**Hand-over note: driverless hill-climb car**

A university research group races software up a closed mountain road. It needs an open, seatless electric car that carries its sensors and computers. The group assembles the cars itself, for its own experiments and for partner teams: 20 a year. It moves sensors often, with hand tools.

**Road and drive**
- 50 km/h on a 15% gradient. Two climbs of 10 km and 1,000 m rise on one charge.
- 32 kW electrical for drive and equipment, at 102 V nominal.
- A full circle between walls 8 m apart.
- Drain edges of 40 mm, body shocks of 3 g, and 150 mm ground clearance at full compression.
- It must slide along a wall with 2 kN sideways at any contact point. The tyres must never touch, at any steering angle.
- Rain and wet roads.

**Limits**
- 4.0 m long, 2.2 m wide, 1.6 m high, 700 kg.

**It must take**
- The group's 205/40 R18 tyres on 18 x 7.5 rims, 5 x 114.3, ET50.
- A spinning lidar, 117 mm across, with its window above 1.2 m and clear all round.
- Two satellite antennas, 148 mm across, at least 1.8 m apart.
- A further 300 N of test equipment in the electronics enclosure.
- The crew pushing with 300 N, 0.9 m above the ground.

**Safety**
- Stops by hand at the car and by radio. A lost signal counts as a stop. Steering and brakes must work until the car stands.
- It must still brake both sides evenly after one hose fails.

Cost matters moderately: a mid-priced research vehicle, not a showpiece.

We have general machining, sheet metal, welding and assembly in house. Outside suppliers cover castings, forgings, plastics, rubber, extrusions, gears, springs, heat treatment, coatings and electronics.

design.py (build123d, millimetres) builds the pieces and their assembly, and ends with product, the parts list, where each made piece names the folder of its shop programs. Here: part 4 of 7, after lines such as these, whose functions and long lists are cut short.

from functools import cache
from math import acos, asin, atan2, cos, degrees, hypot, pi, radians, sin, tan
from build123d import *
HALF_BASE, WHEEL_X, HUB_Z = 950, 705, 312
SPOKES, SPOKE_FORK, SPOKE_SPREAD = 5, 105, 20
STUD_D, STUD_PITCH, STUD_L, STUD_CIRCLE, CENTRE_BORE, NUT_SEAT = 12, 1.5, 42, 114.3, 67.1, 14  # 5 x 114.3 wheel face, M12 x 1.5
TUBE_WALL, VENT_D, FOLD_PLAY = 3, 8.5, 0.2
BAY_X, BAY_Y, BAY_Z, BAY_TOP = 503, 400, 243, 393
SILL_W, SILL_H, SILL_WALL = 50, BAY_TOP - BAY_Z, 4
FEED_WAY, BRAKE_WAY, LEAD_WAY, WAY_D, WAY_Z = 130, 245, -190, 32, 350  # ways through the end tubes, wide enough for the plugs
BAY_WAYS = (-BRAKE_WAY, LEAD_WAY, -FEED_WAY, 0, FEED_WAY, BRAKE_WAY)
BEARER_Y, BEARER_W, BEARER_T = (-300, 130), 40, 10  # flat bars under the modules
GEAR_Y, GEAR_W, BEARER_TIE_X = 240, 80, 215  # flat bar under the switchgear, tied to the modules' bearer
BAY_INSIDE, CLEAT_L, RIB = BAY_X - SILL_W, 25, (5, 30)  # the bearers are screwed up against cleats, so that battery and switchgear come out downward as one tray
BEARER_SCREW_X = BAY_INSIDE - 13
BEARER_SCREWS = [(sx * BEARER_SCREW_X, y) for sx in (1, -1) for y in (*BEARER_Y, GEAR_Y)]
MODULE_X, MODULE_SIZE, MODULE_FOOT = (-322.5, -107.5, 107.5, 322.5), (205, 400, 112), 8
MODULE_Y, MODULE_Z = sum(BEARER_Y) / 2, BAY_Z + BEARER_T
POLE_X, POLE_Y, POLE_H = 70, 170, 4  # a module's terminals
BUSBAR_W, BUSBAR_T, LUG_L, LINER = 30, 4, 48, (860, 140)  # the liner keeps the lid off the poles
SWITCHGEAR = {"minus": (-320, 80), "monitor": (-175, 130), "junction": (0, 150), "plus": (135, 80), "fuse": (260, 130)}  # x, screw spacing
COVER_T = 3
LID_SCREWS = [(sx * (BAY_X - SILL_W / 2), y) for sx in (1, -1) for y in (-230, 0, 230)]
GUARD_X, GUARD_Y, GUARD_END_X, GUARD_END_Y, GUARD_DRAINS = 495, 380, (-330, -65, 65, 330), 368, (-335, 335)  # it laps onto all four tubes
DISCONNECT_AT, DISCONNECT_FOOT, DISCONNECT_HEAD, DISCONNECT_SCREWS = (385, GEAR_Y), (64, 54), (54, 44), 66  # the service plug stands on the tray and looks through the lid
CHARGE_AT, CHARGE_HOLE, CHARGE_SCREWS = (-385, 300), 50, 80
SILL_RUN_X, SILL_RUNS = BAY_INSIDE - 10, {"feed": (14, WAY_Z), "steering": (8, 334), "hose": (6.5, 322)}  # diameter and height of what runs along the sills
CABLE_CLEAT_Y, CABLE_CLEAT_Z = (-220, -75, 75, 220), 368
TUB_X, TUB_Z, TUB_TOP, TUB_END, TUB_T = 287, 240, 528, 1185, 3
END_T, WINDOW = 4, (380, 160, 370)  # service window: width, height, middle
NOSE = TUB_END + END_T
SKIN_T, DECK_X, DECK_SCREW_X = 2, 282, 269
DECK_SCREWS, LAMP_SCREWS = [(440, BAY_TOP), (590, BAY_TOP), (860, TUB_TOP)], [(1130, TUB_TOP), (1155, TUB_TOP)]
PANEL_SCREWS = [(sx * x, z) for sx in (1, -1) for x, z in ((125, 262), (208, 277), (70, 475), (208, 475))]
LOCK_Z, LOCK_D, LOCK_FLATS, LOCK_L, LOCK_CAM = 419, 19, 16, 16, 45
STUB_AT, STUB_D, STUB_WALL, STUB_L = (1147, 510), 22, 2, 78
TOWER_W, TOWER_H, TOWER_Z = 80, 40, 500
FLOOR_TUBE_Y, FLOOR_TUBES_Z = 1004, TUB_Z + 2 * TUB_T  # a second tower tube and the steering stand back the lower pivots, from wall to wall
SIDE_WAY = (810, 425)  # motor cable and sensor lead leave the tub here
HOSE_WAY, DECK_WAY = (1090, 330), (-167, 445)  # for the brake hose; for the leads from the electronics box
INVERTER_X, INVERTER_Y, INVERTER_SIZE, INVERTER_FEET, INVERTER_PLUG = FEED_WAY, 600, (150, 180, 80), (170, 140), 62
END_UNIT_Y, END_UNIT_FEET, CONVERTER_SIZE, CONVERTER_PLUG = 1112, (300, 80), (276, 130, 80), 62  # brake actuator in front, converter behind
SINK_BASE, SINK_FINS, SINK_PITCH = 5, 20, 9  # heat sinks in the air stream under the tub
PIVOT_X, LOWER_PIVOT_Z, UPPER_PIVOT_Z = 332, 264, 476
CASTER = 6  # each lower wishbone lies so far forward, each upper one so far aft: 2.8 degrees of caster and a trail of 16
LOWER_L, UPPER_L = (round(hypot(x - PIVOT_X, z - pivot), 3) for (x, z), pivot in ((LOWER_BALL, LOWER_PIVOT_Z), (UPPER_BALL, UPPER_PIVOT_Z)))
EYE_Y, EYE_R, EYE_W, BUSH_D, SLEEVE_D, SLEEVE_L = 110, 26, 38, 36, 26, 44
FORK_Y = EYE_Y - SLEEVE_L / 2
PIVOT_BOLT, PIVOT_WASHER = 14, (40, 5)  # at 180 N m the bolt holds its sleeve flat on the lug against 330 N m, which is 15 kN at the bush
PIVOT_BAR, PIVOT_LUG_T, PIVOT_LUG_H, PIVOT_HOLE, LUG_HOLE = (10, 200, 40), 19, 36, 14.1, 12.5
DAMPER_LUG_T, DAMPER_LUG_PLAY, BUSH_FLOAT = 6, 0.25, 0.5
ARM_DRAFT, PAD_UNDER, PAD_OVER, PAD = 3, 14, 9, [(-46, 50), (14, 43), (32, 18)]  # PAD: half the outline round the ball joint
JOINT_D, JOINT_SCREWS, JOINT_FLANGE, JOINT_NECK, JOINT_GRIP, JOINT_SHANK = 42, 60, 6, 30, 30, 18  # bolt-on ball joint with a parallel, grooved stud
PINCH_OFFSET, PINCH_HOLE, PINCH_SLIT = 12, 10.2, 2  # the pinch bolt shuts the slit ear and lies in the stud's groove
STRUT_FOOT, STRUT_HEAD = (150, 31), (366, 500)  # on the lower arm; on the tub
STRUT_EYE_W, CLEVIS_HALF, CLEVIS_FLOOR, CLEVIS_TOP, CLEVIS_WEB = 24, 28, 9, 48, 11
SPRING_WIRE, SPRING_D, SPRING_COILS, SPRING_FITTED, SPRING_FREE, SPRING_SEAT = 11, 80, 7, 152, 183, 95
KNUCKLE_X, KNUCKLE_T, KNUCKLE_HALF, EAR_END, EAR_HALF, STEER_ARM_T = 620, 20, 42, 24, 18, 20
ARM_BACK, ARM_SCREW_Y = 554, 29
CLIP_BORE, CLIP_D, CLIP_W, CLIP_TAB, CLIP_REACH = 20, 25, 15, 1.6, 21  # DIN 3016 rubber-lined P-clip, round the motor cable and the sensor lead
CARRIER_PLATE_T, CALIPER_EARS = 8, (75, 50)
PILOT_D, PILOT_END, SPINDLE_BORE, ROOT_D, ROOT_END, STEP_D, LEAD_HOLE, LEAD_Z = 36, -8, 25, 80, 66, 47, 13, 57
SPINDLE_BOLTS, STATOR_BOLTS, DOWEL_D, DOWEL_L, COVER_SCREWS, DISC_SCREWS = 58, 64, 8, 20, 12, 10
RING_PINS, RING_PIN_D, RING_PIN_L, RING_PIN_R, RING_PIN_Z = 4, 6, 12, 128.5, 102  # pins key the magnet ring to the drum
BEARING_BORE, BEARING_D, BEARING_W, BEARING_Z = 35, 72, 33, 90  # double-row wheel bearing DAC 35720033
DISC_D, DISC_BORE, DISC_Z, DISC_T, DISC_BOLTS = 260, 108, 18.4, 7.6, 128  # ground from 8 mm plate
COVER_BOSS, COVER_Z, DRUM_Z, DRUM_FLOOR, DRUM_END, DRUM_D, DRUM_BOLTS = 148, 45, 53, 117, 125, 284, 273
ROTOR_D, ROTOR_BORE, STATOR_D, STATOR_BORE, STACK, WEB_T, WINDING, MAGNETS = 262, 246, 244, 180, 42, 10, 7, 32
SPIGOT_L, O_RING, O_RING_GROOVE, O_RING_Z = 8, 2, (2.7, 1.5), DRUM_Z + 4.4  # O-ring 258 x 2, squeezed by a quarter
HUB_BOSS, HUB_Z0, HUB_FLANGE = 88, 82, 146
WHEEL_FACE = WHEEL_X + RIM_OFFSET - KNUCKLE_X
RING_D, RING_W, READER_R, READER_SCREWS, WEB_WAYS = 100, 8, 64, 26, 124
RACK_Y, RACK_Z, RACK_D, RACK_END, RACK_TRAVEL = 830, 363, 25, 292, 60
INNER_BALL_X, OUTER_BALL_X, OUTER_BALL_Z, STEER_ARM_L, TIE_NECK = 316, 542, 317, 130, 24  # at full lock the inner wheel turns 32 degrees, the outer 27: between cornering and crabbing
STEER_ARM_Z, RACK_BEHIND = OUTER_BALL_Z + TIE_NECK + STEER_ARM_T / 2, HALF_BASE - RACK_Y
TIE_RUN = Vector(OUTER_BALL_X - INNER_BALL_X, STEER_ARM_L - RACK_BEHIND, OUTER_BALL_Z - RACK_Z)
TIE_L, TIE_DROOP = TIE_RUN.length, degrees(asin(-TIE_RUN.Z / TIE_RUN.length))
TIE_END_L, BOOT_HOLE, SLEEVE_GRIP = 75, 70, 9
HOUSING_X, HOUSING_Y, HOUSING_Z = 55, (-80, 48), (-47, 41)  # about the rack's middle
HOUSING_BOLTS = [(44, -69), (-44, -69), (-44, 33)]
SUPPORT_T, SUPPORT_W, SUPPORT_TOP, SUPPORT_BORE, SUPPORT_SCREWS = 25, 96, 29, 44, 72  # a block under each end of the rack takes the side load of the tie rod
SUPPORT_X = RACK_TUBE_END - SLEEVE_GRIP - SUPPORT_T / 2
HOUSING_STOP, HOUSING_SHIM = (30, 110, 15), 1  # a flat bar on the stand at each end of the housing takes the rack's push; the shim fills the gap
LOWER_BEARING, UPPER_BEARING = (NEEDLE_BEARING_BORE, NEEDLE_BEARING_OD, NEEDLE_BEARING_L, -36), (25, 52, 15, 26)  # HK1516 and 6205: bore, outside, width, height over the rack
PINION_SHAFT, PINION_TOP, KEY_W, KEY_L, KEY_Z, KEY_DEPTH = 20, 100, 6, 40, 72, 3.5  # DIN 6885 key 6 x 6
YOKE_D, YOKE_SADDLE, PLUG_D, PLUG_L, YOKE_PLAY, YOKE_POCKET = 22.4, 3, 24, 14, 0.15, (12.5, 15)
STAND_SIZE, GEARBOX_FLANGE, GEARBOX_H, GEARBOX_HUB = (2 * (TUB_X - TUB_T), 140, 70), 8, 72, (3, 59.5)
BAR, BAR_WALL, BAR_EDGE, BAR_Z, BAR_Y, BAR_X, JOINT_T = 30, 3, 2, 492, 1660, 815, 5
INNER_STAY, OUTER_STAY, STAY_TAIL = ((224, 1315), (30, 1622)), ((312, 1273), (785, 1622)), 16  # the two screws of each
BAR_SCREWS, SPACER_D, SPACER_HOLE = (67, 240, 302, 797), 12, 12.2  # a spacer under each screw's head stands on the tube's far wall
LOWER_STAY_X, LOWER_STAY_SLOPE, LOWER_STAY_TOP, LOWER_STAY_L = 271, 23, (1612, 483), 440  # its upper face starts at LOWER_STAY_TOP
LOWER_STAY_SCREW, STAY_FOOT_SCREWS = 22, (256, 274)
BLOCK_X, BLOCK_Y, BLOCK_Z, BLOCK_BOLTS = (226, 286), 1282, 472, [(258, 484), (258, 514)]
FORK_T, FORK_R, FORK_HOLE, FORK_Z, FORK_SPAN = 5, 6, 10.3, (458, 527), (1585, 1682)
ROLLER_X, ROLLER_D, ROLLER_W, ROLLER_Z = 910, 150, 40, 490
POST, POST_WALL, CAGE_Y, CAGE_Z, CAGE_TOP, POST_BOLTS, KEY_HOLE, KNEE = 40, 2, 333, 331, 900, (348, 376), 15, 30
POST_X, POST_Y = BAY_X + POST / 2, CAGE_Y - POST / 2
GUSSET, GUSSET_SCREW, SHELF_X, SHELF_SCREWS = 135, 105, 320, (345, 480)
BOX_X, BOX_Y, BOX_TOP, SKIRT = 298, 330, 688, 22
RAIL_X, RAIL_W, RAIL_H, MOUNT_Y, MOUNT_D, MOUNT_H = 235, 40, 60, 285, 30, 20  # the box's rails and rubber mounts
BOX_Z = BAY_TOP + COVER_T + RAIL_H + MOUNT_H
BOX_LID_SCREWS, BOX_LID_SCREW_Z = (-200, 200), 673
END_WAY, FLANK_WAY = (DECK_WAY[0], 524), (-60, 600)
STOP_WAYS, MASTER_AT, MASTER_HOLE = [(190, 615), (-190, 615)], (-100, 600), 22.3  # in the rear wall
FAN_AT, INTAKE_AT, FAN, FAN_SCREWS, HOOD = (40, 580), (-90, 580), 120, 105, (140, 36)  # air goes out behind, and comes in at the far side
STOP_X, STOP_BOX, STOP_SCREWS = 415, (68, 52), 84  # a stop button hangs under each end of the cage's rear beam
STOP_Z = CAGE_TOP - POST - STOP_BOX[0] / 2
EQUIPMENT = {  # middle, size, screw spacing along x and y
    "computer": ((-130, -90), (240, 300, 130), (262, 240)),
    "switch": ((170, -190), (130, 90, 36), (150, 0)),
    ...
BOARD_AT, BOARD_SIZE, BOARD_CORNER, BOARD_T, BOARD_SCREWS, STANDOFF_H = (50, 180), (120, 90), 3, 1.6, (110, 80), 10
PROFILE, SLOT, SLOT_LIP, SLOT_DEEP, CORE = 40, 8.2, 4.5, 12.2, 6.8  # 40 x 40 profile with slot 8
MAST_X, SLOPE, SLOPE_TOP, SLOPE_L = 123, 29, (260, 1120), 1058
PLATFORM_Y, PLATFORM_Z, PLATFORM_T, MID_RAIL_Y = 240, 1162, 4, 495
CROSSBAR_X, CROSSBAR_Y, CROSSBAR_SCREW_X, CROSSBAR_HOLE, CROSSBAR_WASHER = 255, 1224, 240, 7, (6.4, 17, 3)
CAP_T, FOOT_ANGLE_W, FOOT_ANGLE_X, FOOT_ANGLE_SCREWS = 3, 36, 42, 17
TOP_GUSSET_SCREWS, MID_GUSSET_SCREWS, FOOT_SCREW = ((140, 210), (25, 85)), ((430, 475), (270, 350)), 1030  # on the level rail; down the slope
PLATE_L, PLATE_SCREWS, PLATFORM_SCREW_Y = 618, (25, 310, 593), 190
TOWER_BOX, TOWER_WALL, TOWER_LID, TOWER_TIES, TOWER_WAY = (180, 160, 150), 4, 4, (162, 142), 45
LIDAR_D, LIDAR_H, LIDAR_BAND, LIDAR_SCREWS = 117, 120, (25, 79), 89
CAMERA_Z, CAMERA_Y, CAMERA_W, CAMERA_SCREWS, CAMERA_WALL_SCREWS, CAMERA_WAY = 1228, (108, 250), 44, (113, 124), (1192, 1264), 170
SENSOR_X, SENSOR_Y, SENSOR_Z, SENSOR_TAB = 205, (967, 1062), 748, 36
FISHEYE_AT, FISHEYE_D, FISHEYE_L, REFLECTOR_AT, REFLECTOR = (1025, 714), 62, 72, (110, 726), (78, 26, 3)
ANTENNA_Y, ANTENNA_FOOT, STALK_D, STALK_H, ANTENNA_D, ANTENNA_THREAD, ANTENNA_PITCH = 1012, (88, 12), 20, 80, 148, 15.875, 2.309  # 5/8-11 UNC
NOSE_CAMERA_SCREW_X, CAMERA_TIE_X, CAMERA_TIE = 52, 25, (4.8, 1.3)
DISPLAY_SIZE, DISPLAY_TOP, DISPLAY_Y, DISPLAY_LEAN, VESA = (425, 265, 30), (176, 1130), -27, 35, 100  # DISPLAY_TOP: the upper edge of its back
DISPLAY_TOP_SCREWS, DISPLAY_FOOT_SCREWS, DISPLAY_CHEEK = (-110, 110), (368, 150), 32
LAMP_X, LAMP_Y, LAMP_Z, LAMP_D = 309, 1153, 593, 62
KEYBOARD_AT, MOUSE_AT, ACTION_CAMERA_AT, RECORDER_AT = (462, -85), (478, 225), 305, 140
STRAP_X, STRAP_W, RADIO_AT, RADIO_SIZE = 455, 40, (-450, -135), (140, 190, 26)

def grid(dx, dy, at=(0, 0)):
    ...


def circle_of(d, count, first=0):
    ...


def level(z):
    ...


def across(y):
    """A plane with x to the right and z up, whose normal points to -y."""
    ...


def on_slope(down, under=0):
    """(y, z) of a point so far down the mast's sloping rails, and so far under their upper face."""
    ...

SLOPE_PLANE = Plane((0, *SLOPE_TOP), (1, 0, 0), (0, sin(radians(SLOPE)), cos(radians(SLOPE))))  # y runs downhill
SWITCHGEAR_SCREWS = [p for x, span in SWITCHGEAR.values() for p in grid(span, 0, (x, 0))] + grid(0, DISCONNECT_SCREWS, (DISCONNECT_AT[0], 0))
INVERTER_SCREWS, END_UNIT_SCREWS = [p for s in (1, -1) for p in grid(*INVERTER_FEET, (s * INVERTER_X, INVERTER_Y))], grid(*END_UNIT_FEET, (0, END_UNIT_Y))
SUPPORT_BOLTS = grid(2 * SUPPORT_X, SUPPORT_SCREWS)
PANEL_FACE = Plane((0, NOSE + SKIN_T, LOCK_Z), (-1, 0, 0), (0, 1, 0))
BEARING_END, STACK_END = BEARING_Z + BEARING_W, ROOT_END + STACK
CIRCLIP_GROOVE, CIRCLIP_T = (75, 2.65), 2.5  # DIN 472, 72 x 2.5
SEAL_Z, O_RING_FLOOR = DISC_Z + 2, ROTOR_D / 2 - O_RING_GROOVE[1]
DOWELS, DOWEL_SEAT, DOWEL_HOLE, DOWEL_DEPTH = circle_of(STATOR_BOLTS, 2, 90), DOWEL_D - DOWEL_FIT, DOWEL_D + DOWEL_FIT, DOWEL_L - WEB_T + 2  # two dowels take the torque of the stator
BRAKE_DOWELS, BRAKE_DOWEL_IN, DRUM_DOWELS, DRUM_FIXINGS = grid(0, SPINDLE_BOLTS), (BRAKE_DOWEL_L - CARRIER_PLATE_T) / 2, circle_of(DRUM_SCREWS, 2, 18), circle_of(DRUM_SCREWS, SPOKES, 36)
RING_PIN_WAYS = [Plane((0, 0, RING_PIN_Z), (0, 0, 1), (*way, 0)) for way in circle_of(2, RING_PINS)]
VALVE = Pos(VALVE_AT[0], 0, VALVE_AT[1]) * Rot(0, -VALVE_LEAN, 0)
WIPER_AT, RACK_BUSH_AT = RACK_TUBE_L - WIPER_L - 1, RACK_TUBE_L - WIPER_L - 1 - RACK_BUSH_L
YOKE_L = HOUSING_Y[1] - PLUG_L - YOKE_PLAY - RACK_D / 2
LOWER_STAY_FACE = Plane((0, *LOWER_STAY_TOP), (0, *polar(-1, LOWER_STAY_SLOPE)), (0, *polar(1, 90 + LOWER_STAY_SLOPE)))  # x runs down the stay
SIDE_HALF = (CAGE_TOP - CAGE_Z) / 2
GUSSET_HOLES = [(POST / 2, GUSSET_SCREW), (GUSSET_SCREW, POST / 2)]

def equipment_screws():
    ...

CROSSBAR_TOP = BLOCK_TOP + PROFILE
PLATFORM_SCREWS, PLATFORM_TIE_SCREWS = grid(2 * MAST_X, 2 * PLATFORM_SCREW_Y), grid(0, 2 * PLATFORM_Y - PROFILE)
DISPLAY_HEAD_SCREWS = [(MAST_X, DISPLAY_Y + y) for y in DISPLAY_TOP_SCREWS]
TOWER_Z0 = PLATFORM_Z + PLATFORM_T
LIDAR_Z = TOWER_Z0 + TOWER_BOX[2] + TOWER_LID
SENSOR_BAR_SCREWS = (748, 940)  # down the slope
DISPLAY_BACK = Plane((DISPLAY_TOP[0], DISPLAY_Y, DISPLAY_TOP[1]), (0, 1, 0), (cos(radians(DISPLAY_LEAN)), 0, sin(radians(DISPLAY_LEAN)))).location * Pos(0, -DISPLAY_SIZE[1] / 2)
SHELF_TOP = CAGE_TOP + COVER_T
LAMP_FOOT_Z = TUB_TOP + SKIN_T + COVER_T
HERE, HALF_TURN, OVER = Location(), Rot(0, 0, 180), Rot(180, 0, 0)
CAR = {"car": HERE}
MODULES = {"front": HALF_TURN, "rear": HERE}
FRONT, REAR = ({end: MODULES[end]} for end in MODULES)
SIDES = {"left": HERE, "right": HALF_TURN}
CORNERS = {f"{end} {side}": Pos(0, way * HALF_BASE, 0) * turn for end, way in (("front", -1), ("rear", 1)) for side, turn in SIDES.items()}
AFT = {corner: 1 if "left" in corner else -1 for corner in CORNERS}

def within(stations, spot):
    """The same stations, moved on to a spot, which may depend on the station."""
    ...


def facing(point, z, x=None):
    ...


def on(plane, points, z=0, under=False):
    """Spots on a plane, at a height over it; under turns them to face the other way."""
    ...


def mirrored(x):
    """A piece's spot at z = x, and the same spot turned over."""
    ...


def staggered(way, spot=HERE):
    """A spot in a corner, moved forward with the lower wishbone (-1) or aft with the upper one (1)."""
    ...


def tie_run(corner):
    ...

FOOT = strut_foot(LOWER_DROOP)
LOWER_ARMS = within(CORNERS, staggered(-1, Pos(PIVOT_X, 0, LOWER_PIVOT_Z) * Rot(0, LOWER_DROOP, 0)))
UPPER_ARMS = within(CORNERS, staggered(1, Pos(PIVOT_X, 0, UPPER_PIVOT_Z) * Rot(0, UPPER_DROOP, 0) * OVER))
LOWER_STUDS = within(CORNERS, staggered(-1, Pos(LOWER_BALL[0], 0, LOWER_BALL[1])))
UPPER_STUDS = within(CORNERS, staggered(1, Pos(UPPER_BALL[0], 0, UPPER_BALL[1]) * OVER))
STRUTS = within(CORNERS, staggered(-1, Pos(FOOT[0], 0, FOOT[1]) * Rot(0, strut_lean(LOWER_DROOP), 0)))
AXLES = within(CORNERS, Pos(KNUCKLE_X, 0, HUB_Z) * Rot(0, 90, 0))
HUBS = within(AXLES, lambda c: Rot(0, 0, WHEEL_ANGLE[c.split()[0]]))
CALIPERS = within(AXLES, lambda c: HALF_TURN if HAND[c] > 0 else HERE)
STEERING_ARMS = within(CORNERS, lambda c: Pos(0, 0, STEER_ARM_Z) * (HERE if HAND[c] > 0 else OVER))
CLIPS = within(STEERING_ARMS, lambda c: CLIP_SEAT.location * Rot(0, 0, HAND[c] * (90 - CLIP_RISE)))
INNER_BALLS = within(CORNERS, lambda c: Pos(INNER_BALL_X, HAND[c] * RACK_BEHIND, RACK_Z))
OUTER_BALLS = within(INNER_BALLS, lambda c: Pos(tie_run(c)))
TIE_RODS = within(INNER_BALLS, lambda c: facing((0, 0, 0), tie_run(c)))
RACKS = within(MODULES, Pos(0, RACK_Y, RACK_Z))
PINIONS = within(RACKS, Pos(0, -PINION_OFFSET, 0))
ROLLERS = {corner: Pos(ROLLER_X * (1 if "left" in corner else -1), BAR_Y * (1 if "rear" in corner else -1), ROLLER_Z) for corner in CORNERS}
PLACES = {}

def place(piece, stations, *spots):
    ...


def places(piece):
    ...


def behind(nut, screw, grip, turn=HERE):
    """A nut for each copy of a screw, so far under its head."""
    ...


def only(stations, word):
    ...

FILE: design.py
# frame
BAY_MID, LID_TOP, STRUT_FORK = (BAY_Z + BAY_TOP) / 2, BAY_TOP + COVER_T, STRUT_EYE_W / 2 + DAMPER_LUG_PLAY + DAMPER_LUG_T
place("Sill", SIDES, Pos(BAY_X - SILL_W / 2, 0, BAY_MID) * Rot(0, 0, -90))
place("Bay end", MODULES, Pos(0, BAY_Y - SILL_W / 2, BAY_MID))
place("Module bearer", CAR, *[Pos(0, y, BAY_Z) for y in BEARER_Y])
place("Bearer rib", CAR, *[Pos(0, y + s * (BEARER_W - RIB[0]) / 2, MODULE_Z) for y, s in zip(BEARER_Y, (-1, 1))])
place("Switchgear bearer", CAR, Pos(0, GEAR_Y, BAY_Z))
place("Bearer tie", CAR, *on(level(BAY_Z), grid(2 * BEARER_TIE_X, 0)))
place("Bearer cleat", CAR, *[Pos(x, y, MODULE_Z) * (HERE if x > 0 else HALF_TURN) * Pos(BAY_INSIDE - BEARER_SCREW_X, 0, 0) for x, y in BEARER_SCREWS])
place("Bearer screw", CAR, *on(level(BAY_Z), BEARER_SCREWS, under=True))
place("Cable cleat", SIDES, *[facing((BAY_INSIDE, y, CABLE_CLEAT_Z), (-1, 0, 0), (0, -1, 0)) for y in CABLE_CLEAT_Y])
behind("Cleat screw", "Cable cleat", 2 * (SILL_RUN_X - BAY_INSIDE))
for piece in ("Tub", "End plate", "Deck", "Service panel", "Centre plate", "Left bumper block", "Right bumper block", "Sensor bar"):
    place(piece, MODULES)
PIVOT_LINES = ((-1, LOWER_PIVOT_Z), (1, UPPER_PIVOT_Z))
place("Tower tube", MODULES, Pos(0, HALF_BASE, TOWER_Z), Pos(0, FLOOR_TUBE_Y, FLOOR_TUBES_Z + TOWER_H / 2))
place("Steering stand", MODULES, Pos(0, RACK_Y + sum(HOUSING_Y) / 2, FLOOR_TUBES_Z + STAND_SIZE[2] / 2))
for piece, x in (("Housing stop", HOUSING_X + HOUSING_SHIM + HOUSING_STOP[0] / 2), ("Housing shim", HOUSING_X + HOUSING_SHIM / 2)):
    place(piece, MODULES, *[Pos(s * x, RACK_Y + sum(HOUSING_Y) / 2, FLOOR_TUBES_Z + STAND_SIZE[2]) for s in (1, -1)])
place("Side stub", MODULES, *[facing((s * TUB_X, *STUB_AT), (s, 0, 0)) for s in (1, -1)])
place("Pivot bar", CORNERS, *[staggered(way, Pos(TUB_X, 0, z)) for way, z in PIVOT_LINES])
place("Pivot lug", CORNERS, *[staggered(way, Pos(PIVOT_X, 0, z) * turn * Pos(0, FORK_Y, 0)) for way, z in PIVOT_LINES for turn in (HERE, OVER)])
place("Damper lug", CORNERS, *[staggered(-1, Pos(0, y, 0)) for y in (STRUT_FORK, DAMPER_LUG_T - STRUT_FORK)])
place("Deck screw", MODULES, *[Pos(s * DECK_SCREW_X, y, z + SKIN_T) for y, z in DECK_SCREWS for s in (1, -1)])
place("Rear deck screw", REAR, *[Pos(s * DECK_SCREW_X, y, z + SKIN_T) for y, z in LAMP_SCREWS for s in (1, -1)])
place("Panel screw", MODULES, *on(across(NOSE + SKIN_T), PANEL_SCREWS, under=True))
place("Panel lock", MODULES, PANEL_FACE.location)
place("Lock cam", MODULES, PANEL_FACE.location)
behind("Lock nut", "Panel lock", SKIN_T, OVER)
behind("Lock screw", "Panel lock", LOCK_L + 2, OVER)
place("Bay lid", CAR, Pos(0, 0, BAY_TOP))
place("Lid liner", CAR, Pos(0, MODULE_Y + POLE_Y, BAY_TOP - SKIN_T))
place("Lid screw", CAR, *on(level(LID_TOP), LID_SCREWS))
place("Floor guard", CAR, Pos(0, 0, BAY_Z - COVER_T))
place("Guard screw", CAR, *on(level(BAY_Z - COVER_T), LID_SCREWS, under=True))
place("Guard end screw", MODULES, *on(level(BAY_Z - COVER_T), [(x, GUARD_END_Y) for x in GUARD_END_X], under=True))
for piece, at in (("Tub grommet", SIDE_WAY), ("Hose grommet", HOSE_WAY)):
    place(piece, MODULES, *[facing((s * TUB_X, *at), (s, 0, 0)) for s in (1, -1)])
place("Bay grommet", MODULES, *on(across(BAY_Y), [(x, WAY_Z) for x in BAY_WAYS], under=True))
place("Deck grommet", MODULES, Pos(*DECK_WAY, BAY_TOP + SKIN_T))

# suspension
EYES = [facing((0, s * EYE_Y, 0), (0, s, 0), (1, 0, 0)) for s in (1, -1)]
for height, arms, length, studs in (("Lower", LOWER_ARMS, LOWER_L, LOWER_STUDS), ("Upper", UPPER_ARMS, UPPER_L, UPPER_STUDS)):
    place(f"{height} arm", arms)
    place(f"{height} bush", arms, *EYES)
    place(f"{height} bush sleeve", arms, *[eye * Pos(0, 0, -SLEEVE_L / 2) for eye in EYES])
    place(f"{height} ball joint", arms, Pos(length, 0, 0))
    place(f"{height} ball joint screw", arms, *on(level(-PAD_UNDER - JOINT_FLANGE), grid(0, JOINT_SCREWS, (length, 0)), under=True))
    place(f"{height} ball stud", studs)
    place(f"{height} pinch bolt", studs, lambda c: facing((-PINCH_OFFSET, -AFT[c] * EAR_HALF, JOINT_NECK + JOINT_GRIP / 2), (0, -AFT[c], 0), (0, 0, 1)))
    behind(f"{height} ball nut", f"{height} pinch bolt", 2 * EAR_HALF, OVER)
place("Pivot washer", CORNERS, *[staggered(way, Pos(PIVOT_X, 0, z) * eye * Pos(0, 0, SLEEVE_L / 2)) for way, z in PIVOT_LINES for eye in EYES])
behind("Pivot bolt", "Pivot washer", -PIVOT_WASHER[1])
behind("Pivot nut", "Pivot washer", SLEEVE_L + PIVOT_LUG_T, OVER)
place("Damper body", STRUTS)
place("Damper rod", STRUTS)
place("Bump rubber", STRUTS)
place("Spring seat", STRUTS, Pos(0, 0, SPRING_SEAT))
place("Road spring", STRUTS, Pos(0, 0, SPRING_SEAT))
STRUT_HEADS, STRUT_FEET = (within(CORNERS, lambda c: facing((x, -AFT[c] * CASTER, z), (0, -AFT[c], 0), (1, 0, 0))) for x, z in (STRUT_HEAD, FOOT))
for end, eyes, half in (("head", STRUT_HEADS, STRUT_FORK), ("foot", STRUT_FEET, CLEVIS_HALF)):
    place(f"Damper {end} bolt", eyes, Pos(0, 0, half))
    place(f"Damper {end} nut", eyes, Pos(0, 0, -half) * OVER)
place("Knuckle", only(CORNERS, "left"))
place("Right knuckle", only(CORNERS, "right"))
place("Steering arm", STEERING_ARMS)
place("Steering arm screw", CORNERS, *on(Plane.YZ, grid(2 * ARM_SCREW_Y, 0, (0, STEER_ARM_Z)), ARM_BACK, under=True))
place("Cable clip", CLIPS)
behind("Clip screw", "Cable clip", -CLIP_TAB)

# hub motors, brakes and wheels
for piece in ("Spindle", "Stator carrier", "Stator", "Encoder reader"):
    place(piece, AXLES)
for piece in ("Hub", "Motor drum", "Motor cover", "Magnet ring", "Brake disc"):
    place(piece, HUBS)
place("End winding", AXLES, Pos(0, 0, STACK_END), Pos(0, 0, ROOT_END) * OVER)
place("Spindle screw", AXLES, *on(level(-KNUCKLE_T), circle_of(SPINDLE_BOLTS, 4, 45), under=True))
place("Stator screw", AXLES, *on(level(ROOT_END + WEB_T), circle_of(STATOR_BOLTS, 4, 45)))
place("Stator dowel", AXLES, *on(level(ROOT_END + WEB_T - DOWEL_L), DOWELS))
place("Brake dowel", AXLES, *on(level(-BRAKE_DOWEL_IN), BRAKE_DOWELS))
place("Cable bung", AXLES, Pos(0, 0, PILOT_END))
place("Reader screw", AXLES, *on(level(ROOT_END + WEB_T + 14), grid(0, READER_SCREWS, (READER_R, 0))))
place("Wheel bearing inner", AXLES, Pos(0, 0, BEARING_Z))
place("Wheel bearing outer", HUBS, Pos(0, 0, BEARING_Z))
place("Bearing circlip", HUBS, Pos(0, 0, BEARING_Z - CIRCLIP_T - 0.05))
place("Axle nut", AXLES, Pos(0, 0, BEARING_END))
place("Encoder ring", HUBS, Pos(0, 0, HUB_Z0 + 1))
place("Motor seal", HUBS, Pos(0, 0, SEAL_Z))

place("Cover ring", HUBS, Pos(0, 0, O_RING_Z))
place("Cover screw", HUBS, *on(level(COVER_Z), circle_of(DRUM_BOLTS, COVER_SCREWS), under=True))
place("Disc screw", HUBS, *on(level(DISC_Z), circle_of(DISC_BOLTS, DISC_SCREWS), under=True))
place("Wheel stud", HUBS, *on(level(DRUM_END), circle_of(STUD_CIRCLE, SPOKES), under=True))
place("Drum screw", HUBS, *on(level(DRUM_FLOOR), DRUM_FIXINGS, under=True))
place("Drum dowel", HUBS, *on(level(DRUM_FLOOR), DRUM_DOWELS))
place("Ring pin", HUBS, *[plane.location * Pos(0, 0, RING_PIN_R) for plane in RING_PIN_WAYS])
place("Wheel nut", HUBS, *on(level(WHEEL_FACE + NUT_SEAT), circle_of(STUD_CIRCLE, SPOKES)))
place("Rim", HUBS, Pos(0, 0, WHEEL_X - KNUCKLE_X))
place("Tyre", HUBS, Pos(0, 0, WHEEL_X - KNUCKLE_X))
place("Tyre valve", HUBS, Pos(0, 0, WHEEL_X - KNUCKLE_X) * VALVE)
place("Caliper bracket", CALIPERS)
place("Front caliper", only(CALIPERS, "front"))
place("Rear caliper", only(CALIPERS, "rear"))
place("Caliper screw", CALIPERS, *on(Plane.XY, grid(2 * CALIPER_EARS[1], 0, (0, CALIPER_EARS[0])), under=True))

# steering
RACK_SIDES = [Rot(0, 90, 0), Rot(0, -90, 0)]
YOKE_WAY, GEARBOX_Z = Rot(-90, 0, 0), HOUSING_Z[1]
place("Steering housing", RACKS)
place("Rack", RACKS)
place("Rack tube", RACKS, *[side * Pos(0, 0, HOUSING_X) for side in RACK_SIDES])
place("Rack bush", RACKS, *[side * Pos(0, 0, HOUSING_X + RACK_BUSH_AT) for side in RACK_SIDES])
place("Rack wiper", RACKS, *[side * Pos(0, 0, HOUSING_X + WIPER_AT) for side in RACK_SIDES])
place("Rack support", RACKS, *[turn * Pos(SUPPORT_X, 0, 0) for turn in SIDES.values()])
place("Support screw", RACKS, *on(level(SUPPORT_TOP), SUPPORT_BOLTS))
place("Yoke", RACKS, YOKE_WAY * Pos(0, 0, RACK_D / 2))
place("Yoke spring", RACKS, YOKE_WAY * Pos(0, 0, RACK_D / 2 + YOKE_L - YOKE_POCKET[1]))
place("Yoke plug", RACKS, YOKE_WAY * Pos(0, 0, HOUSING_Y[1]))
place("Housing screw", RACKS, *on(level(GEARBOX_Z + GEARBOX_FLANGE), HOUSING_BOLTS))
place("Pinion", PINIONS)
place("Pinion key", PINIONS, facing((PINION_SHAFT / 2 - KEY_DEPTH, 0, KEY_Z), (1, 0, 0), (0, 0, 1)))
for ring in ("inner", "outer"):
    place(f"Pinion foot bearing {ring}", PINIONS, Pos(0, 0, LOWER_BEARING[3]))
    place(f"Pinion head bearing {ring}", PINIONS, Pos(0, 0, UPPER_BEARING[3]))
place("Steering motor", PINIONS, Pos(0, 0, GEARBOX_Z))
place("Steering motor output", PINIONS, Pos(0, 0, GEARBOX_Z))
place("Pinion washer", PINIONS, Pos(0, 0, GEARBOX_Z + GEARBOX_HUB[1]))
place("Pinion screw", PINIONS, Pos(0, 0, GEARBOX_Z + GEARBOX_HUB[1] + 3))
place("Angle sensor", PINIONS, Pos(0, 0, GEARBOX_Z + GEARBOX_H))
place("Angle sensor screw", PINIONS, *on(level(GEARBOX_Z + GEARBOX_H + 3), grid(56, 0)))
place("Inner joint", INNER_BALLS, Rot(0, 90, 0))
place("Tie rod boot", TIE_RODS)
place("Rack sleeve", RACKS, *[side * Pos(0, 0, TUB_X) for side in RACK_SIDES])
place("Tie rod", TIE_RODS)
place("Tie rod jam nut", TIE_RODS, Pos(0, 0, TIE_L - TIE_END_L) * OVER)
place("Tie rod end", OUTER_BALLS, lambda c: facing((0, 0, 0), (0, 0, 1), (TIE_RUN.X, tie_run(c).Y, 0)))
place("Tie rod stud", OUTER_BALLS)
place("Tie rod nut", OUTER_BALLS, Pos(0, 0, TIE_NECK + STEER_ARM_T))

# bumpers
BAR_MID, BAR_TOP, BOTH = BAR_Z + BAR / 2, BAR_Z + BAR, (1, -1)
LOWER_STAYS = [Pos(s * LOWER_STAY_X, 0, 0) * LOWER_STAY_FACE.location for s in BOTH]
place("Bumper bar", MODULES, Pos(0, BAR_Y, BAR_MID))
for piece, ((x0, y0), (x1, y1)) in (("Inner stay", INNER_STAY), ("Outer stay", OUTER_STAY)):
    place(piece, MODULES, *[facing((s * x0, y0, BAR_MID), (0, 0, 1), (s * (x1 - x0), y1 - y0, 0)) for s in BOTH])
place("Lower stay", MODULES, *[at * Pos(0, 0, -BAR / 2) * Rot(180, 0, 0) for at in LOWER_STAYS])
place("Lower stay screw", MODULES, *[at * Pos(x, 0, -BAR) * OVER for at in LOWER_STAYS for x in (LOWER_STAY_SCREW, LOWER_STAY_L - LOWER_STAY_SCREW)])
place("Centre plate", MODULES, Pos(0, 0, BAR_Z - JOINT_T))
place("Stay hanger", MODULES, *[Pos(s * LOWER_STAY_X, 0, 0) for s in BOTH])
place("Stay foot", MODULES, *[Pos(s * LOWER_STAY_X, 0, 0) for s in BOTH])
place("Stay foot screw", MODULES, *on(across(NOSE + JOINT_T), [(s * LOWER_STAY_X, z) for s in BOTH for z in STAY_FOOT_SCREWS], under=True))
place("Bar screw", MODULES, *on(level(BAR_TOP), [(s * x, y) for s in BOTH for x, y in [*[(x, BAR_Y) for x in BAR_SCREWS], INNER_STAY[1], OUTER_STAY[1]]]))
place("Stay root screw", MODULES, *on(level(BAR_TOP), [(s * x, y) for s in BOTH for x, y in (INNER_STAY[0], OUTER_STAY[0])]))
place("Bar spacer", CAR, *places("Bar screw"), *places("Stay root screw"))
place("Lower stay spacer", CAR, *places("Lower stay screw"))
for joint, grip in (("Bar", BAR + JOINT_T), ("Lower stay", BAR + JOINT_T), ("Stay foot", JOINT_T + END_T)):
    behind(f"{joint} nut", f"{joint} screw", grip, OVER)
place("Block bolt", MODULES, *on(across(BLOCK_Y), [(s * x, z) for s in BOTH for x, z in BLOCK_BOLTS], under=True))
place("Block nut", MODULES, *on(across(TUB_END), [(s * x, z) for s in BOTH for x, z in BLOCK_BOLTS]))
FORKS = [at * Pos(BAR_X, BAR_Y, 0) for at in mirrored(sum(FORK_Z) / 2)]
place("Fork web", MODULES, *FORKS)
place("Fork cheek", MODULES, *[at * Pos(0, 0, side * (FORK_Z[1] - FORK_Z[0] - FORK_T) / 2) for at in FORKS for side in BOTH])
place("Tip plate", MODULES, *mirrored(BAR_Z - JOINT_T / 2))
place("Roller", ROLLERS)
place("Roller sleeve", ROLLERS)
place("Roller bolt", ROLLERS, Pos(0, 0, FORK_Z[1] - ROLLER_Z))
place("Roller nut", ROLLERS, Pos(0, 0, FORK_Z[0] - ROLLER_Z) * OVER)

# battery bay and the insides of the axle modules
POLE_Z, POLES = MODULE_Z + MODULE_SIZE[2] + POLE_H, [(x + s * POLE_X, MODULE_Y + POLE_Y) for x in MODULE_X for s in (-1, 1)]
LINKS = [POLES[1:3], POLES[5:7]]  # busbars join the modules in pairs, and the service plug joins the pairs
LUGS = {POLES[0]: (SWITCHGEAR["minus"][0] - 15, GEAR_Y), POLES[3]: (POLES[3][0], GEAR_Y + 11), POLES[4]: (POLES[4][0], GEAR_Y - 11), POLES[7]: (SWITCHGEAR["fuse"][0] + 10, GEAR_Y - 28)}  # what each lug points at
TUB_FLOOR = TUB_Z + TUB_T
place("Battery module", CAR, *[Pos(x, MODULE_Y, MODULE_Z) for x in MODULE_X])
place("Module screw", CAR, *on(level(MODULE_Z + MODULE_FOOT), [(x, y) for x in MODULE_X for y in BEARER_Y]))
for piece in ("Busbar", "Busbar boot"):
    place(piece, CAR, *[Pos((a[0] + b[0]) / 2, a[1], POLE_Z) for a, b in LINKS])
for piece in ("Cable lug", "Lug boot"):
    place(piece, CAR, *[facing((*pole, POLE_Z), (0, 0, 1), (aim[1] - pole[1], pole[0] - aim[0], 0)) for pole, aim in LUGS.items()])
place("Pole screw", CAR, *on(level(POLE_Z + BUSBAR_T), POLES))
for piece, keys in (("Contactor", ("minus", "plus")), ("Battery monitor", ["monitor"]), ("Junction box", ["junction"]), ("Main fuse", ["fuse"])):
    place(piece, CAR, *[Pos(SWITCHGEAR[key][0], GEAR_Y, MODULE_Z) for key in keys])
place("Switchgear screw", CAR, *on(Plane((0, GEAR_Y, MODULE_Z + 3)), SWITCHGEAR_SCREWS))
place("Service plug", CAR, Pos(*DISCONNECT_AT, MODULE_Z))
place("Charge socket", CAR, Pos(*CHARGE_AT, LID_TOP))
place("Flange screw", CAR, *on(level(LID_TOP + 3), grid(0, CHARGE_SCREWS, CHARGE_AT)))
place("Inverter", MODULES, *[Pos(s * INVERTER_X, INVERTER_Y, TUB_FLOOR) for s in BOTH])
place("Brake actuator", FRONT, Pos(0, END_UNIT_Y, TUB_FLOOR))
place("Converter", REAR, Pos(0, END_UNIT_Y, TUB_FLOOR))
place("Unit screw", FRONT, *on(level(TUB_Z), END_UNIT_SCREWS, under=True))
behind("Unit nut", "Unit screw", TUB_T + 3, OVER)
for unit, stations, screws in (("Inverter", MODULES, INVERTER_SCREWS), ("Converter", REAR, END_UNIT_SCREWS)):
    behind(f"{unit} heat sink", unit, TUB_T)
    place(f"{unit} screw", stations, *on(level(TUB_Z - SINK_BASE), screws, under=True))
    behind(f"{unit} nut", f"{unit} screw", SINK_BASE + TUB_T + 3, OVER)

# electronics box
BOX_FLOOR, REAR_WALL = BOX_Z + COVER_T, Plane((0, BOX_Y, 0), (1, 0, 0), (0, -1, 0))
place("Box rail", SIDES, Pos(RAIL_X, 0, LID_TOP + RAIL_H / 2) * Rot(0, 0, 90))
place("Box rail screw", MODULES, *on(level(LID_TOP + TUBE_WALL), grid(2 * RAIL_X, 0, (0, BAY_Y - SILL_W / 2))))
place("Rubber mount", SIDES, *on(level(LID_TOP + RAIL_H), grid(0, 2 * MOUNT_Y, (RAIL_X, 0))))
place("Mount nut", CAR, *on(level(BOX_FLOOR), grid(2 * RAIL_X, 2 * MOUNT_Y)))
place("Electronics box", CAR)
place("Box lid", CAR)
place("Lid gasket", CAR)
place("Box lid screw", SIDES, *on(Plane.YZ, [(y, BOX_LID_SCREW_Z) for y in BOX_LID_SCREWS], BOX_X + SKIN_T + FOLD_PLAY))
place("Box grommet", CAR, *[turn * at for turn in MODULES.values() for at in on(REAR_WALL, [END_WAY], under=True)], *on(Plane.YZ, [FLANK_WAY], BOX_X))
UNITS = {"Computer": "computer", "Ethernet switch": "switch", "Navigation unit": "navigator", "Fuse box": "fuses", "Radio stop receiver": "receiver", "Backup battery": "backup", "Parking brake driver": "parking"}
for piece, key in UNITS.items():
    place(piece, CAR, Pos(*EQUIPMENT[key][0], BOX_FLOOR))
place("Equipment screw", CAR, *on(level(BOX_FLOOR + 3), equipment_screws()))
place("Board standoff", CAR, *on(level(BOX_FLOOR), grid(*BOARD_SCREWS, BOARD_AT)))
place("Controller board", CAR, Pos(*BOARD_AT, BOX_FLOOR + STANDOFF_H))
place("Board screw", CAR, *on(level(BOX_FLOOR + STANDOFF_H + BOARD_T), grid(*BOARD_SCREWS, BOARD_AT)))
place("Fan", CAR, *on(REAR_WALL, [FAN_AT], COVER_T))
HOODS = [facing((FAN_AT[0], BOX_Y, FAN_AT[1]), (0, 1, 0), (-1, 0, 0)), facing((-BOX_X, *INTAKE_AT), (-1, 0, 0), (0, -1, 0))]
place("Filter hood", CAR, *HOODS)
place("Fan screw", CAR, *on(Plane(HOODS[0]), grid(FAN_SCREWS, FAN_SCREWS), -COVER_T - 25, under=True))
place("Hood screw", CAR, *on(Plane(HOODS[1]), grid(FAN_SCREWS, FAN_SCREWS), -COVER_T, under=True))
place("Stop grommet", CAR, *on(REAR_WALL, STOP_WAYS, under=True))
for piece in ("Master switch", "Master key"):
    place(piece, CAR, *on(REAR_WALL, [MASTER_AT], COVER_T, under=True))
behind("Master switch nut", "Master switch", -COVER_T)

# cage
FLANK = Plane((BAY_X + POST, 0, CAGE_Z + SIDE_HALF), (0, 1, 0), (1, 0, 0))
GUSSETS = [FLANK.location * Pos(sx * CAGE_Y, sy * SIDE_HALF, SKIN_T) * Rot(0, 0, turn) for sx, sy, turn in ((-1, -1, 0), (1, -1, 90), (1, 1, 180), (-1, 1, 270))]
place("Cage post", SIDES, *[facing((POST_X, s * POST_Y, CAGE_Z), (1, 0, 0), (0, 0, 1)) for s in BOTH])
place("Cage rail", SIDES, *[facing((POST_X, 0, z), (1, 0, 0), (0, 1, 0)) for z in (CAGE_Z + POST / 2, CAGE_TOP - POST / 2)])
place("Cage beam", MODULES, Pos(0, POST_Y, CAGE_TOP - POST / 2))
place("Cage knee", SIDES, *[facing((BAY_X, s * POST_Y, CAGE_TOP - POST), (0, -1, 0), (-1, 0, 0)) for s in BOTH])
place("Post screw", SIDES, *on(Plane.YZ, [(s * POST_Y, z) for s in BOTH for z in POST_BOLTS], BAY_X + POST_WALL))
place("Side panel", SIDES, FLANK.location)
place("Panel gusset", SIDES, *GUSSETS)
place("Gusset screw", SIDES, *[at * Pos(x, y, SKIN_T) for at in GUSSETS for x, y in GUSSET_HOLES])
place("Shelf", SIDES, Pos(0, 0, CAGE_TOP))
place("Shelf screw", SIDES, *on(level(SHELF_TOP), [p for x in SHELF_SCREWS for p in grid(0, 2 * POST_Y, (x, 0))]))
place("Keyboard", CAR, Pos(*KEYBOARD_AT, SHELF_TOP))
place("Mouse", CAR, Pos(*MOUSE_AT, SHELF_TOP))
place("Keyboard strap", CAR, Pos(STRAP_X, 0, SHELF_TOP))
place("Radio antenna", CAR, Pos(*RADIO_AT, SHELF_TOP))
for piece in ("Stop button", "Stop button head"):
    place(piece, CAR, *[facing((s * STOP_X, POST_Y + STOP_BOX[1] / 2, STOP_Z), (0, 1, 0), (-1, 0, 0)) for s in BOTH])
place("Stop button screw", REAR, *on(level(CAGE_TOP - POST - 3), [p for s in BOTH for p in grid(STOP_SCREWS, 0, (s * STOP_X, POST_Y))], under=True))

# mast
ALONG_Y, MAST_SIDE, PLATFORM_MID, MID_RAIL_MID = Rot(0, 0, 90), MAST_X + PROFILE / 2, PLATFORM_Z - PROFILE / 2, CAGE_TOP + PROFILE / 2
DOWNHILL = tuple(SLOPE_PLANE.y_dir)
place("Slope rail", MODULES, *[SLOPE_PLANE.location * Pos(s * MAST_X, 0, -PROFILE / 2) * ALONG_Y for s in BOTH])
place("Platform rail", SIDES, Pos(MAST_X, 0, PLATFORM_MID) * ALONG_Y)
place("Platform tie", MODULES, Pos(0, PLATFORM_Y - PROFILE / 2, PLATFORM_MID))
place("Middle rail", SIDES, Pos(MAST_X, 0, MID_RAIL_MID) * ALONG_Y)
place("Crossbar", MODULES, Pos(0, CROSSBAR_Y, CROSSBAR_TOP - PROFILE / 2))
place("Crossbar washer", MODULES, *on(level(CROSSBAR_TOP), grid(2 * CROSSBAR_SCREW_X, 0, (0, CROSSBAR_Y))))
behind("Crossbar screw", "Crossbar washer", -CROSSBAR_WASHER[2])
place("Crossbar cap", MODULES, *[facing((s * CROSSBAR_X, CROSSBAR_Y, CROSSBAR_TOP - PROFILE / 2), (s, 0, 0), (0, 1, 0)) for s in BOTH])
place("Platform cap", SIDES, *[facing((MAST_X, s * (PLATFORM_Y - CAP_T), PLATFORM_MID), (0, s, 0), (1, 0, 0)) for s in BOTH])
for piece in ("Top gusset", "Middle gusset"):
    place(piece, MODULES, Pos(MAST_SIDE, 0, 0), Pos(-MAST_SIDE - COVER_T, 0, 0))
place("Mast foot", MODULES, *[Pos(s * MAST_X, 0, 0) for s in BOTH])
FOOT_ANGLES = [s * MAST_X + way * FOOT_ANGLE_X for s in BOTH for way in BOTH]
place("Foot angle", MODULES, *[Pos(x, 0, 0) for x in FOOT_ANGLES])
place("Slope plate", FRONT, SLOPE_PLANE.location)
place("Platform", CAR, Pos(0, 0, PLATFORM_Z))
FIXINGS = {  # name: stations, what is clamped, spots on the profile's face with x along the slot
    "Gusset to platform": (MODULES, COVER_T, [facing((s * MAST_SIDE, y, PLATFORM_MID), (s, 0, 0), (0, -1, 0)) for s in BOTH for y in TOP_GUSSET_SCREWS[0]]),
    "Gusset to middle rail": (MODULES, COVER_T, [facing((s * MAST_SIDE, y, MID_RAIL_MID), (s, 0, 0), (0, -1, 0)) for s in BOTH for y in MID_GUSSET_SCREWS[0]]),
    "Gusset to slope": (MODULES, COVER_T, [facing((s * MAST_SIDE, *on_slope(down, PROFILE / 2)), (s, 0, 0), DOWNHILL) for s in BOTH for down in TOP_GUSSET_SCREWS[1] + MID_GUSSET_SCREWS[1]]),
    "Foot to slope": (MODULES, COVER_T + FOLD_PLAY, [facing((s * MAST_X + way * PROFILE / 2, *on_slope(FOOT_SCREW, PROFILE / 2)), (way, 0, 0), DOWNHILL) for s in BOTH for way in BOTH]),
    "Foot to crossbar": (MODULES, COVER_T, on(level(CROSSBAR_TOP), grid(2 * MAST_X, 0, (0, CROSSBAR_Y)))),
    "Foot angle": (MODULES, COVER_T, [facing((x + s * FOOT_ANGLE_SCREWS / 2, CROSSBAR_Y + PROFILE / 2, CROSSBAR_TOP - PROFILE / 2), (0, 1, 0), (s, 0, 0)) for x in FOOT_ANGLES for s in BOTH]),
    "Sensor bar": (MODULES, COVER_T, [at * ALONG_Y for down in SENSOR_BAR_SCREWS for at in on(SLOPE_PLANE, grid(2 * MAST_X, 0, (0, down)))]),
    "Slope plate": (FRONT, SKIN_T, [at * ALONG_Y for down in PLATE_SCREWS for at in on(SLOPE_PLANE, grid(2 * MAST_X, 0, (0, down)))]),
    "Nose camera": (FRONT, 3, on(level(CROSSBAR_TOP), grid(2 * NOSE_CAMERA_SCREW_X, 0, (0, CROSSBAR_Y)))),
    "Platform": (CAR, PLATFORM_T, [at * ALONG_Y for at in on(level(PLATFORM_Z), PLATFORM_SCREWS)]),
    "Platform tie": (CAR, PLATFORM_T, on(level(PLATFORM_Z), PLATFORM_TIE_SCREWS)),
    "Display stand": (CAR, PLATFORM_T + COVER_T, [at * ALONG_Y for at in on(level(PLATFORM_Z), DISPLAY_HEAD_SCREWS)]),
    "Middle rail": (CAR, POST_WALL, [at * ALONG_Y for at in on(level(CAGE_TOP), grid(2 * MAST_X, 2 * POST_Y), under=True)]),
}
for fixing, (stations, clamped, spots) in FIXINGS.items():
    place(f"{fixing} screw", stations, *[at * Pos(0, 0, clamped) for at in spots])
    place(f"{fixing} slot nut", stations, *[at * Pos(0, 0, -SLOT_LIP) for at in spots])

# sensors, lamps and display
FISHEYES = [facing((s * SENSOR_X, *FISHEYE_AT), (s, 0, 0)) for s in BOTH]
LAMPS = [Pos(s * LAMP_X, LAMP_Y, LAMP_FOOT_Z) for s in BOTH]
place("Lidar box", CAR, Pos(0, 0, TOWER_Z0))
place("Lidar plate", CAR, Pos(0, 0, LIDAR_Z - TOWER_LID))
place("Lidar box rod", CAR, *on(level(LIDAR_Z + 8), grid(*TOWER_TIES)))
place("Lidar box top nut", CAR, *on(level(LIDAR_Z), grid(*TOWER_TIES)))
place("Lidar box foot nut", CAR, *on(level(PLATFORM_Z), grid(*TOWER_TIES), under=True))
place("Lidar", CAR, Pos(0, 0, LIDAR_Z))
place("Lidar head", CAR, Pos(0, 0, LIDAR_Z))
place("Lidar screw", CAR, *on(level(LIDAR_Z - TOWER_LID), circle_of(LIDAR_SCREWS, 4, 45), under=True))
place("Camera bracket", MODULES)
place("Camera bracket screw", MODULES, *on(across(TOWER_BOX[1] / 2 + COVER_T), [(0, z) for z in CAMERA_WALL_SCREWS], under=True))
place("Mast camera", MODULES, Pos(0, 0, CAMERA_Z))
place("Camera screw", MODULES, *[facing((s * (CAMERA_W / 2 + FOLD_PLAY + COVER_T), y, CAMERA_Z), (s, 0, 0)) for s in BOTH for y in CAMERA_SCREWS])
place("Fisheye camera", FRONT, *FISHEYES)
place("Fisheye nut", FRONT, *[at * Pos(0, 0, -COVER_T) * OVER for at in FISHEYES])
place("Reflector", FRONT, *on(across(SENSOR_Y[1]), grid(2 * REFLECTOR_AT[0], 0, (0, REFLECTOR_AT[1])), under=True))
place("Antenna foot", MODULES, Pos(0, ANTENNA_Y, SENSOR_Z))
place("Antenna stalk", MODULES, Pos(0, ANTENNA_Y, SENSOR_Z + ANTENNA_FOOT[1]))
place("Antenna", MODULES, Pos(0, ANTENNA_Y, SENSOR_Z + ANTENNA_FOOT[1] + STALK_H))
place("Stalk screw", MODULES, Pos(0, ANTENNA_Y, SENSOR_Z - COVER_T) * OVER)
place("Nose camera", FRONT, Pos(0, CROSSBAR_Y, CROSSBAR_TOP))
place("Camera tie", FRONT, *on(level(CROSSBAR_TOP), grid(2 * CAMERA_TIE_X, 0, (0, CROSSBAR_Y))))
place("Mast grommet", CAR, *on(level(TOWER_Z0), grid(0, 2 * CAMERA_WAY)), *on(Plane.YZ, [(0, TOWER_Z0 + TOWER_WAY)], TOWER_BOX[0] / 2))
place("Action camera", FRONT, Pos(0, *on_slope(ACTION_CAMERA_AT, -SKIN_T)))
place("Recorder", FRONT, SLOPE_PLANE.location * Pos(0, RECORDER_AT, SKIN_T))
place("Lamp bracket", FRONT, *mirrored(LAMP_FOOT_Z - COVER_T / 2))
place("Lamp bracket screw", FRONT, *[Pos(s * DECK_SCREW_X, y, LAMP_FOOT_Z) for y, _ in LAMP_SCREWS for s in BOTH])
place("Lamp", FRONT, *LAMPS)
place("Lamp lens", FRONT, *LAMPS)
place("Lamp screw", FRONT, *[at * Pos(0, 0, -COVER_T) * OVER for at in LAMPS])
place("Display stand", CAR)
place("Display", CAR, DISPLAY_BACK)
place("Display screen", CAR, DISPLAY_BACK)
place("Display screw", CAR, *on(Plane(DISPLAY_BACK), grid(VESA, VESA), -COVER_T, under=True))
place("Stand foot screw", CAR, *on(level(SHELF_TOP + COVER_T), grid(0, 2 * DISPLAY_FOOT_SCREWS[1], (DISPLAY_FOOT_SCREWS[0], DISPLAY_Y))))
behind("Stand foot nut", "Stand foot screw", 2 * COVER_T, OVER)

# rivet nuts
RIVETED = {  # name: the screw, what it clamps, the piece that holds the nut
    "Lid": ("Lid screw", COVER_T, "Sill"),
    "Guard": ("Guard screw", COVER_T, "Sill"),
    "Guard end": ("Guard end screw", COVER_T, "Bay end"),
    "Cleat": ("Cable cleat", 0, "Sill"),
    "Post": ("Post screw", POST_WALL, "Sill"),
    "Box rail": ("Box rail screw", COVER_T + TUBE_WALL, "Bay end"),
    "Deck": ("Deck screw", SKIN_T, "Tub"),
    "Rear deck": ("Rear deck screw", SKIN_T, "Tub"),
    "Lamp bracket": ("Lamp bracket screw", SKIN_T + COVER_T, "Tub"),
    "Panel": ("Panel screw", SKIN_T, "End plate"),
    "Housing": ("Housing screw", GEARBOX_Z + GEARBOX_FLANGE - HOUSING_Z[0], "Steering stand"),
    "Support": ("Support screw", SUPPORT_TOP - HOUSING_Z[0], "Steering stand"),
    "Flange": ("Flange screw", 3, "Bay lid"),
    "Mount": ("Rubber mount", 0, "Box rail"),
    "Equipment": ("Equipment screw", 3, "Electronics box"),
    "Box lid": ("Box lid screw", SKIN_T + FOLD_PLAY, "Electronics box"),
    "Camera bracket": ("Camera bracket screw", COVER_T, "Lidar box"),
    "Gusset": ("Gusset screw", 2 * SKIN_T, "Cage post, Cage rail"),
    "Shelf": ("Shelf screw", COVER_T, "Cage beam"),
    "Stop button": ("Stop button screw", 3, "Cage beam"),
}
for fixing, (screw, clamped, _) in RIVETED.items():
    behind(f"{fixing} rivet nut", screw, clamped)


# ---------------------------------------------------------------- Names, ways in and entries of the product
def copies(pieces, station=""):
    """The names of the copies of these pieces whose station has that word in its name."""
    return [f"{piece}-{k + 1}" for piece in pieces.split(", ") for k, (name, _) in enumerate(PLACES[piece]) if station in name]


def one(piece, station=""):
    return copies(piece, station)[0]


def point(frame, *xyz):
    return [round(v, 3) for v in (frame * Pos(*xyz or (0, 0, 0))).position]


def way(frame, *xyz):
    return [round(v, 5) for v in ((frame * Pos(*xyz)).position - frame.position).normalized()]


def put(pieces, station="", along=(0, 0, 1), travel=60):
    """Steps that bring copies in along a direction of their own; those that come the same way share a step."""
    steps = {}
    for piece in pieces.split(", "):
        for k, (name, at) in enumerate(PLACES[piece]):
            if station in name:
                steps.setdefault(tuple(v + 0 for v in way(at, *along)), []).append(f"{piece}-{k + 1}")
    return [{"put": names, "from": list(direction), "travel": travel} for direction, names in steps.items()]


def bring(names, direction=(0, 0, 1), travel=200):
    return [{"put": names, "from": list(direction), "travel": travel}]

def start(pieces, station=""):
    return [{"put": copies(pieces, station)}]


def group(name, *steps):
    return [{"group": name, "steps": [step for some in steps for step in some]}]


def with_slot_nuts(piece, rail, caps=None):
    """Each length of profile gets its slot nuts from one end, and its caps, on the bench, and is then set in its place."""
    room, steps = rail.bounding_box(), []
    for name, (station, at) in zip(copies(piece), PLACES[piece]):
        spots = {nut: (at.inverse() * spot).position for fixing in FIXINGS for nut, spot in zip(copies(f"{fixing} slot nut"), places(f"{fixing} slot nut"))}
        nuts = [nut for nut, p in spots.items() if room.min.X < p.X < room.max.X and max(abs(p.Y), abs(p.Z)) < PROFILE / 2]
        steps += group(name, [{"put": [name]}], bring(nuts, way(at, 1, 0, 0), round(room.size.X) + 20), put(caps, station) if caps else []) + bring([f"@{name}"], way(at, 0, 0, 1), 60)
    return steps


def rivet_nuts(*holders):
    """Steps that set the rivet nuts of these pieces."""
    return put(", ".join(f"{fixing} rivet nut" for fixing, (_, _, holder) in RIVETED.items() if holder.split(", ")[0] in holders), travel=20)


def nearest(pieces, station, at):
    """The copy of these pieces, at that station if there is one, whose own x axis passes closest to a spot."""
    frames = {name: frame for piece in pieces.split(", ") for name, frame in zip(copies(piece), places(piece))}
    return min(copies(pieces, station) or frames, key=lambda name: hypot(*point(frames[name].inverse() * at)[1:]))


def joined(how, piece, other, stations):
    """Joins each copy of a piece to the copy of the other piece that has the same turn, station by station."""
    pairs = [(copies(piece, station), copies(other, station)) for station in stations]
    return [[a, some[k * len(some) // len(mine)], how] for mine, some in pairs for k, a in enumerate(mine)]
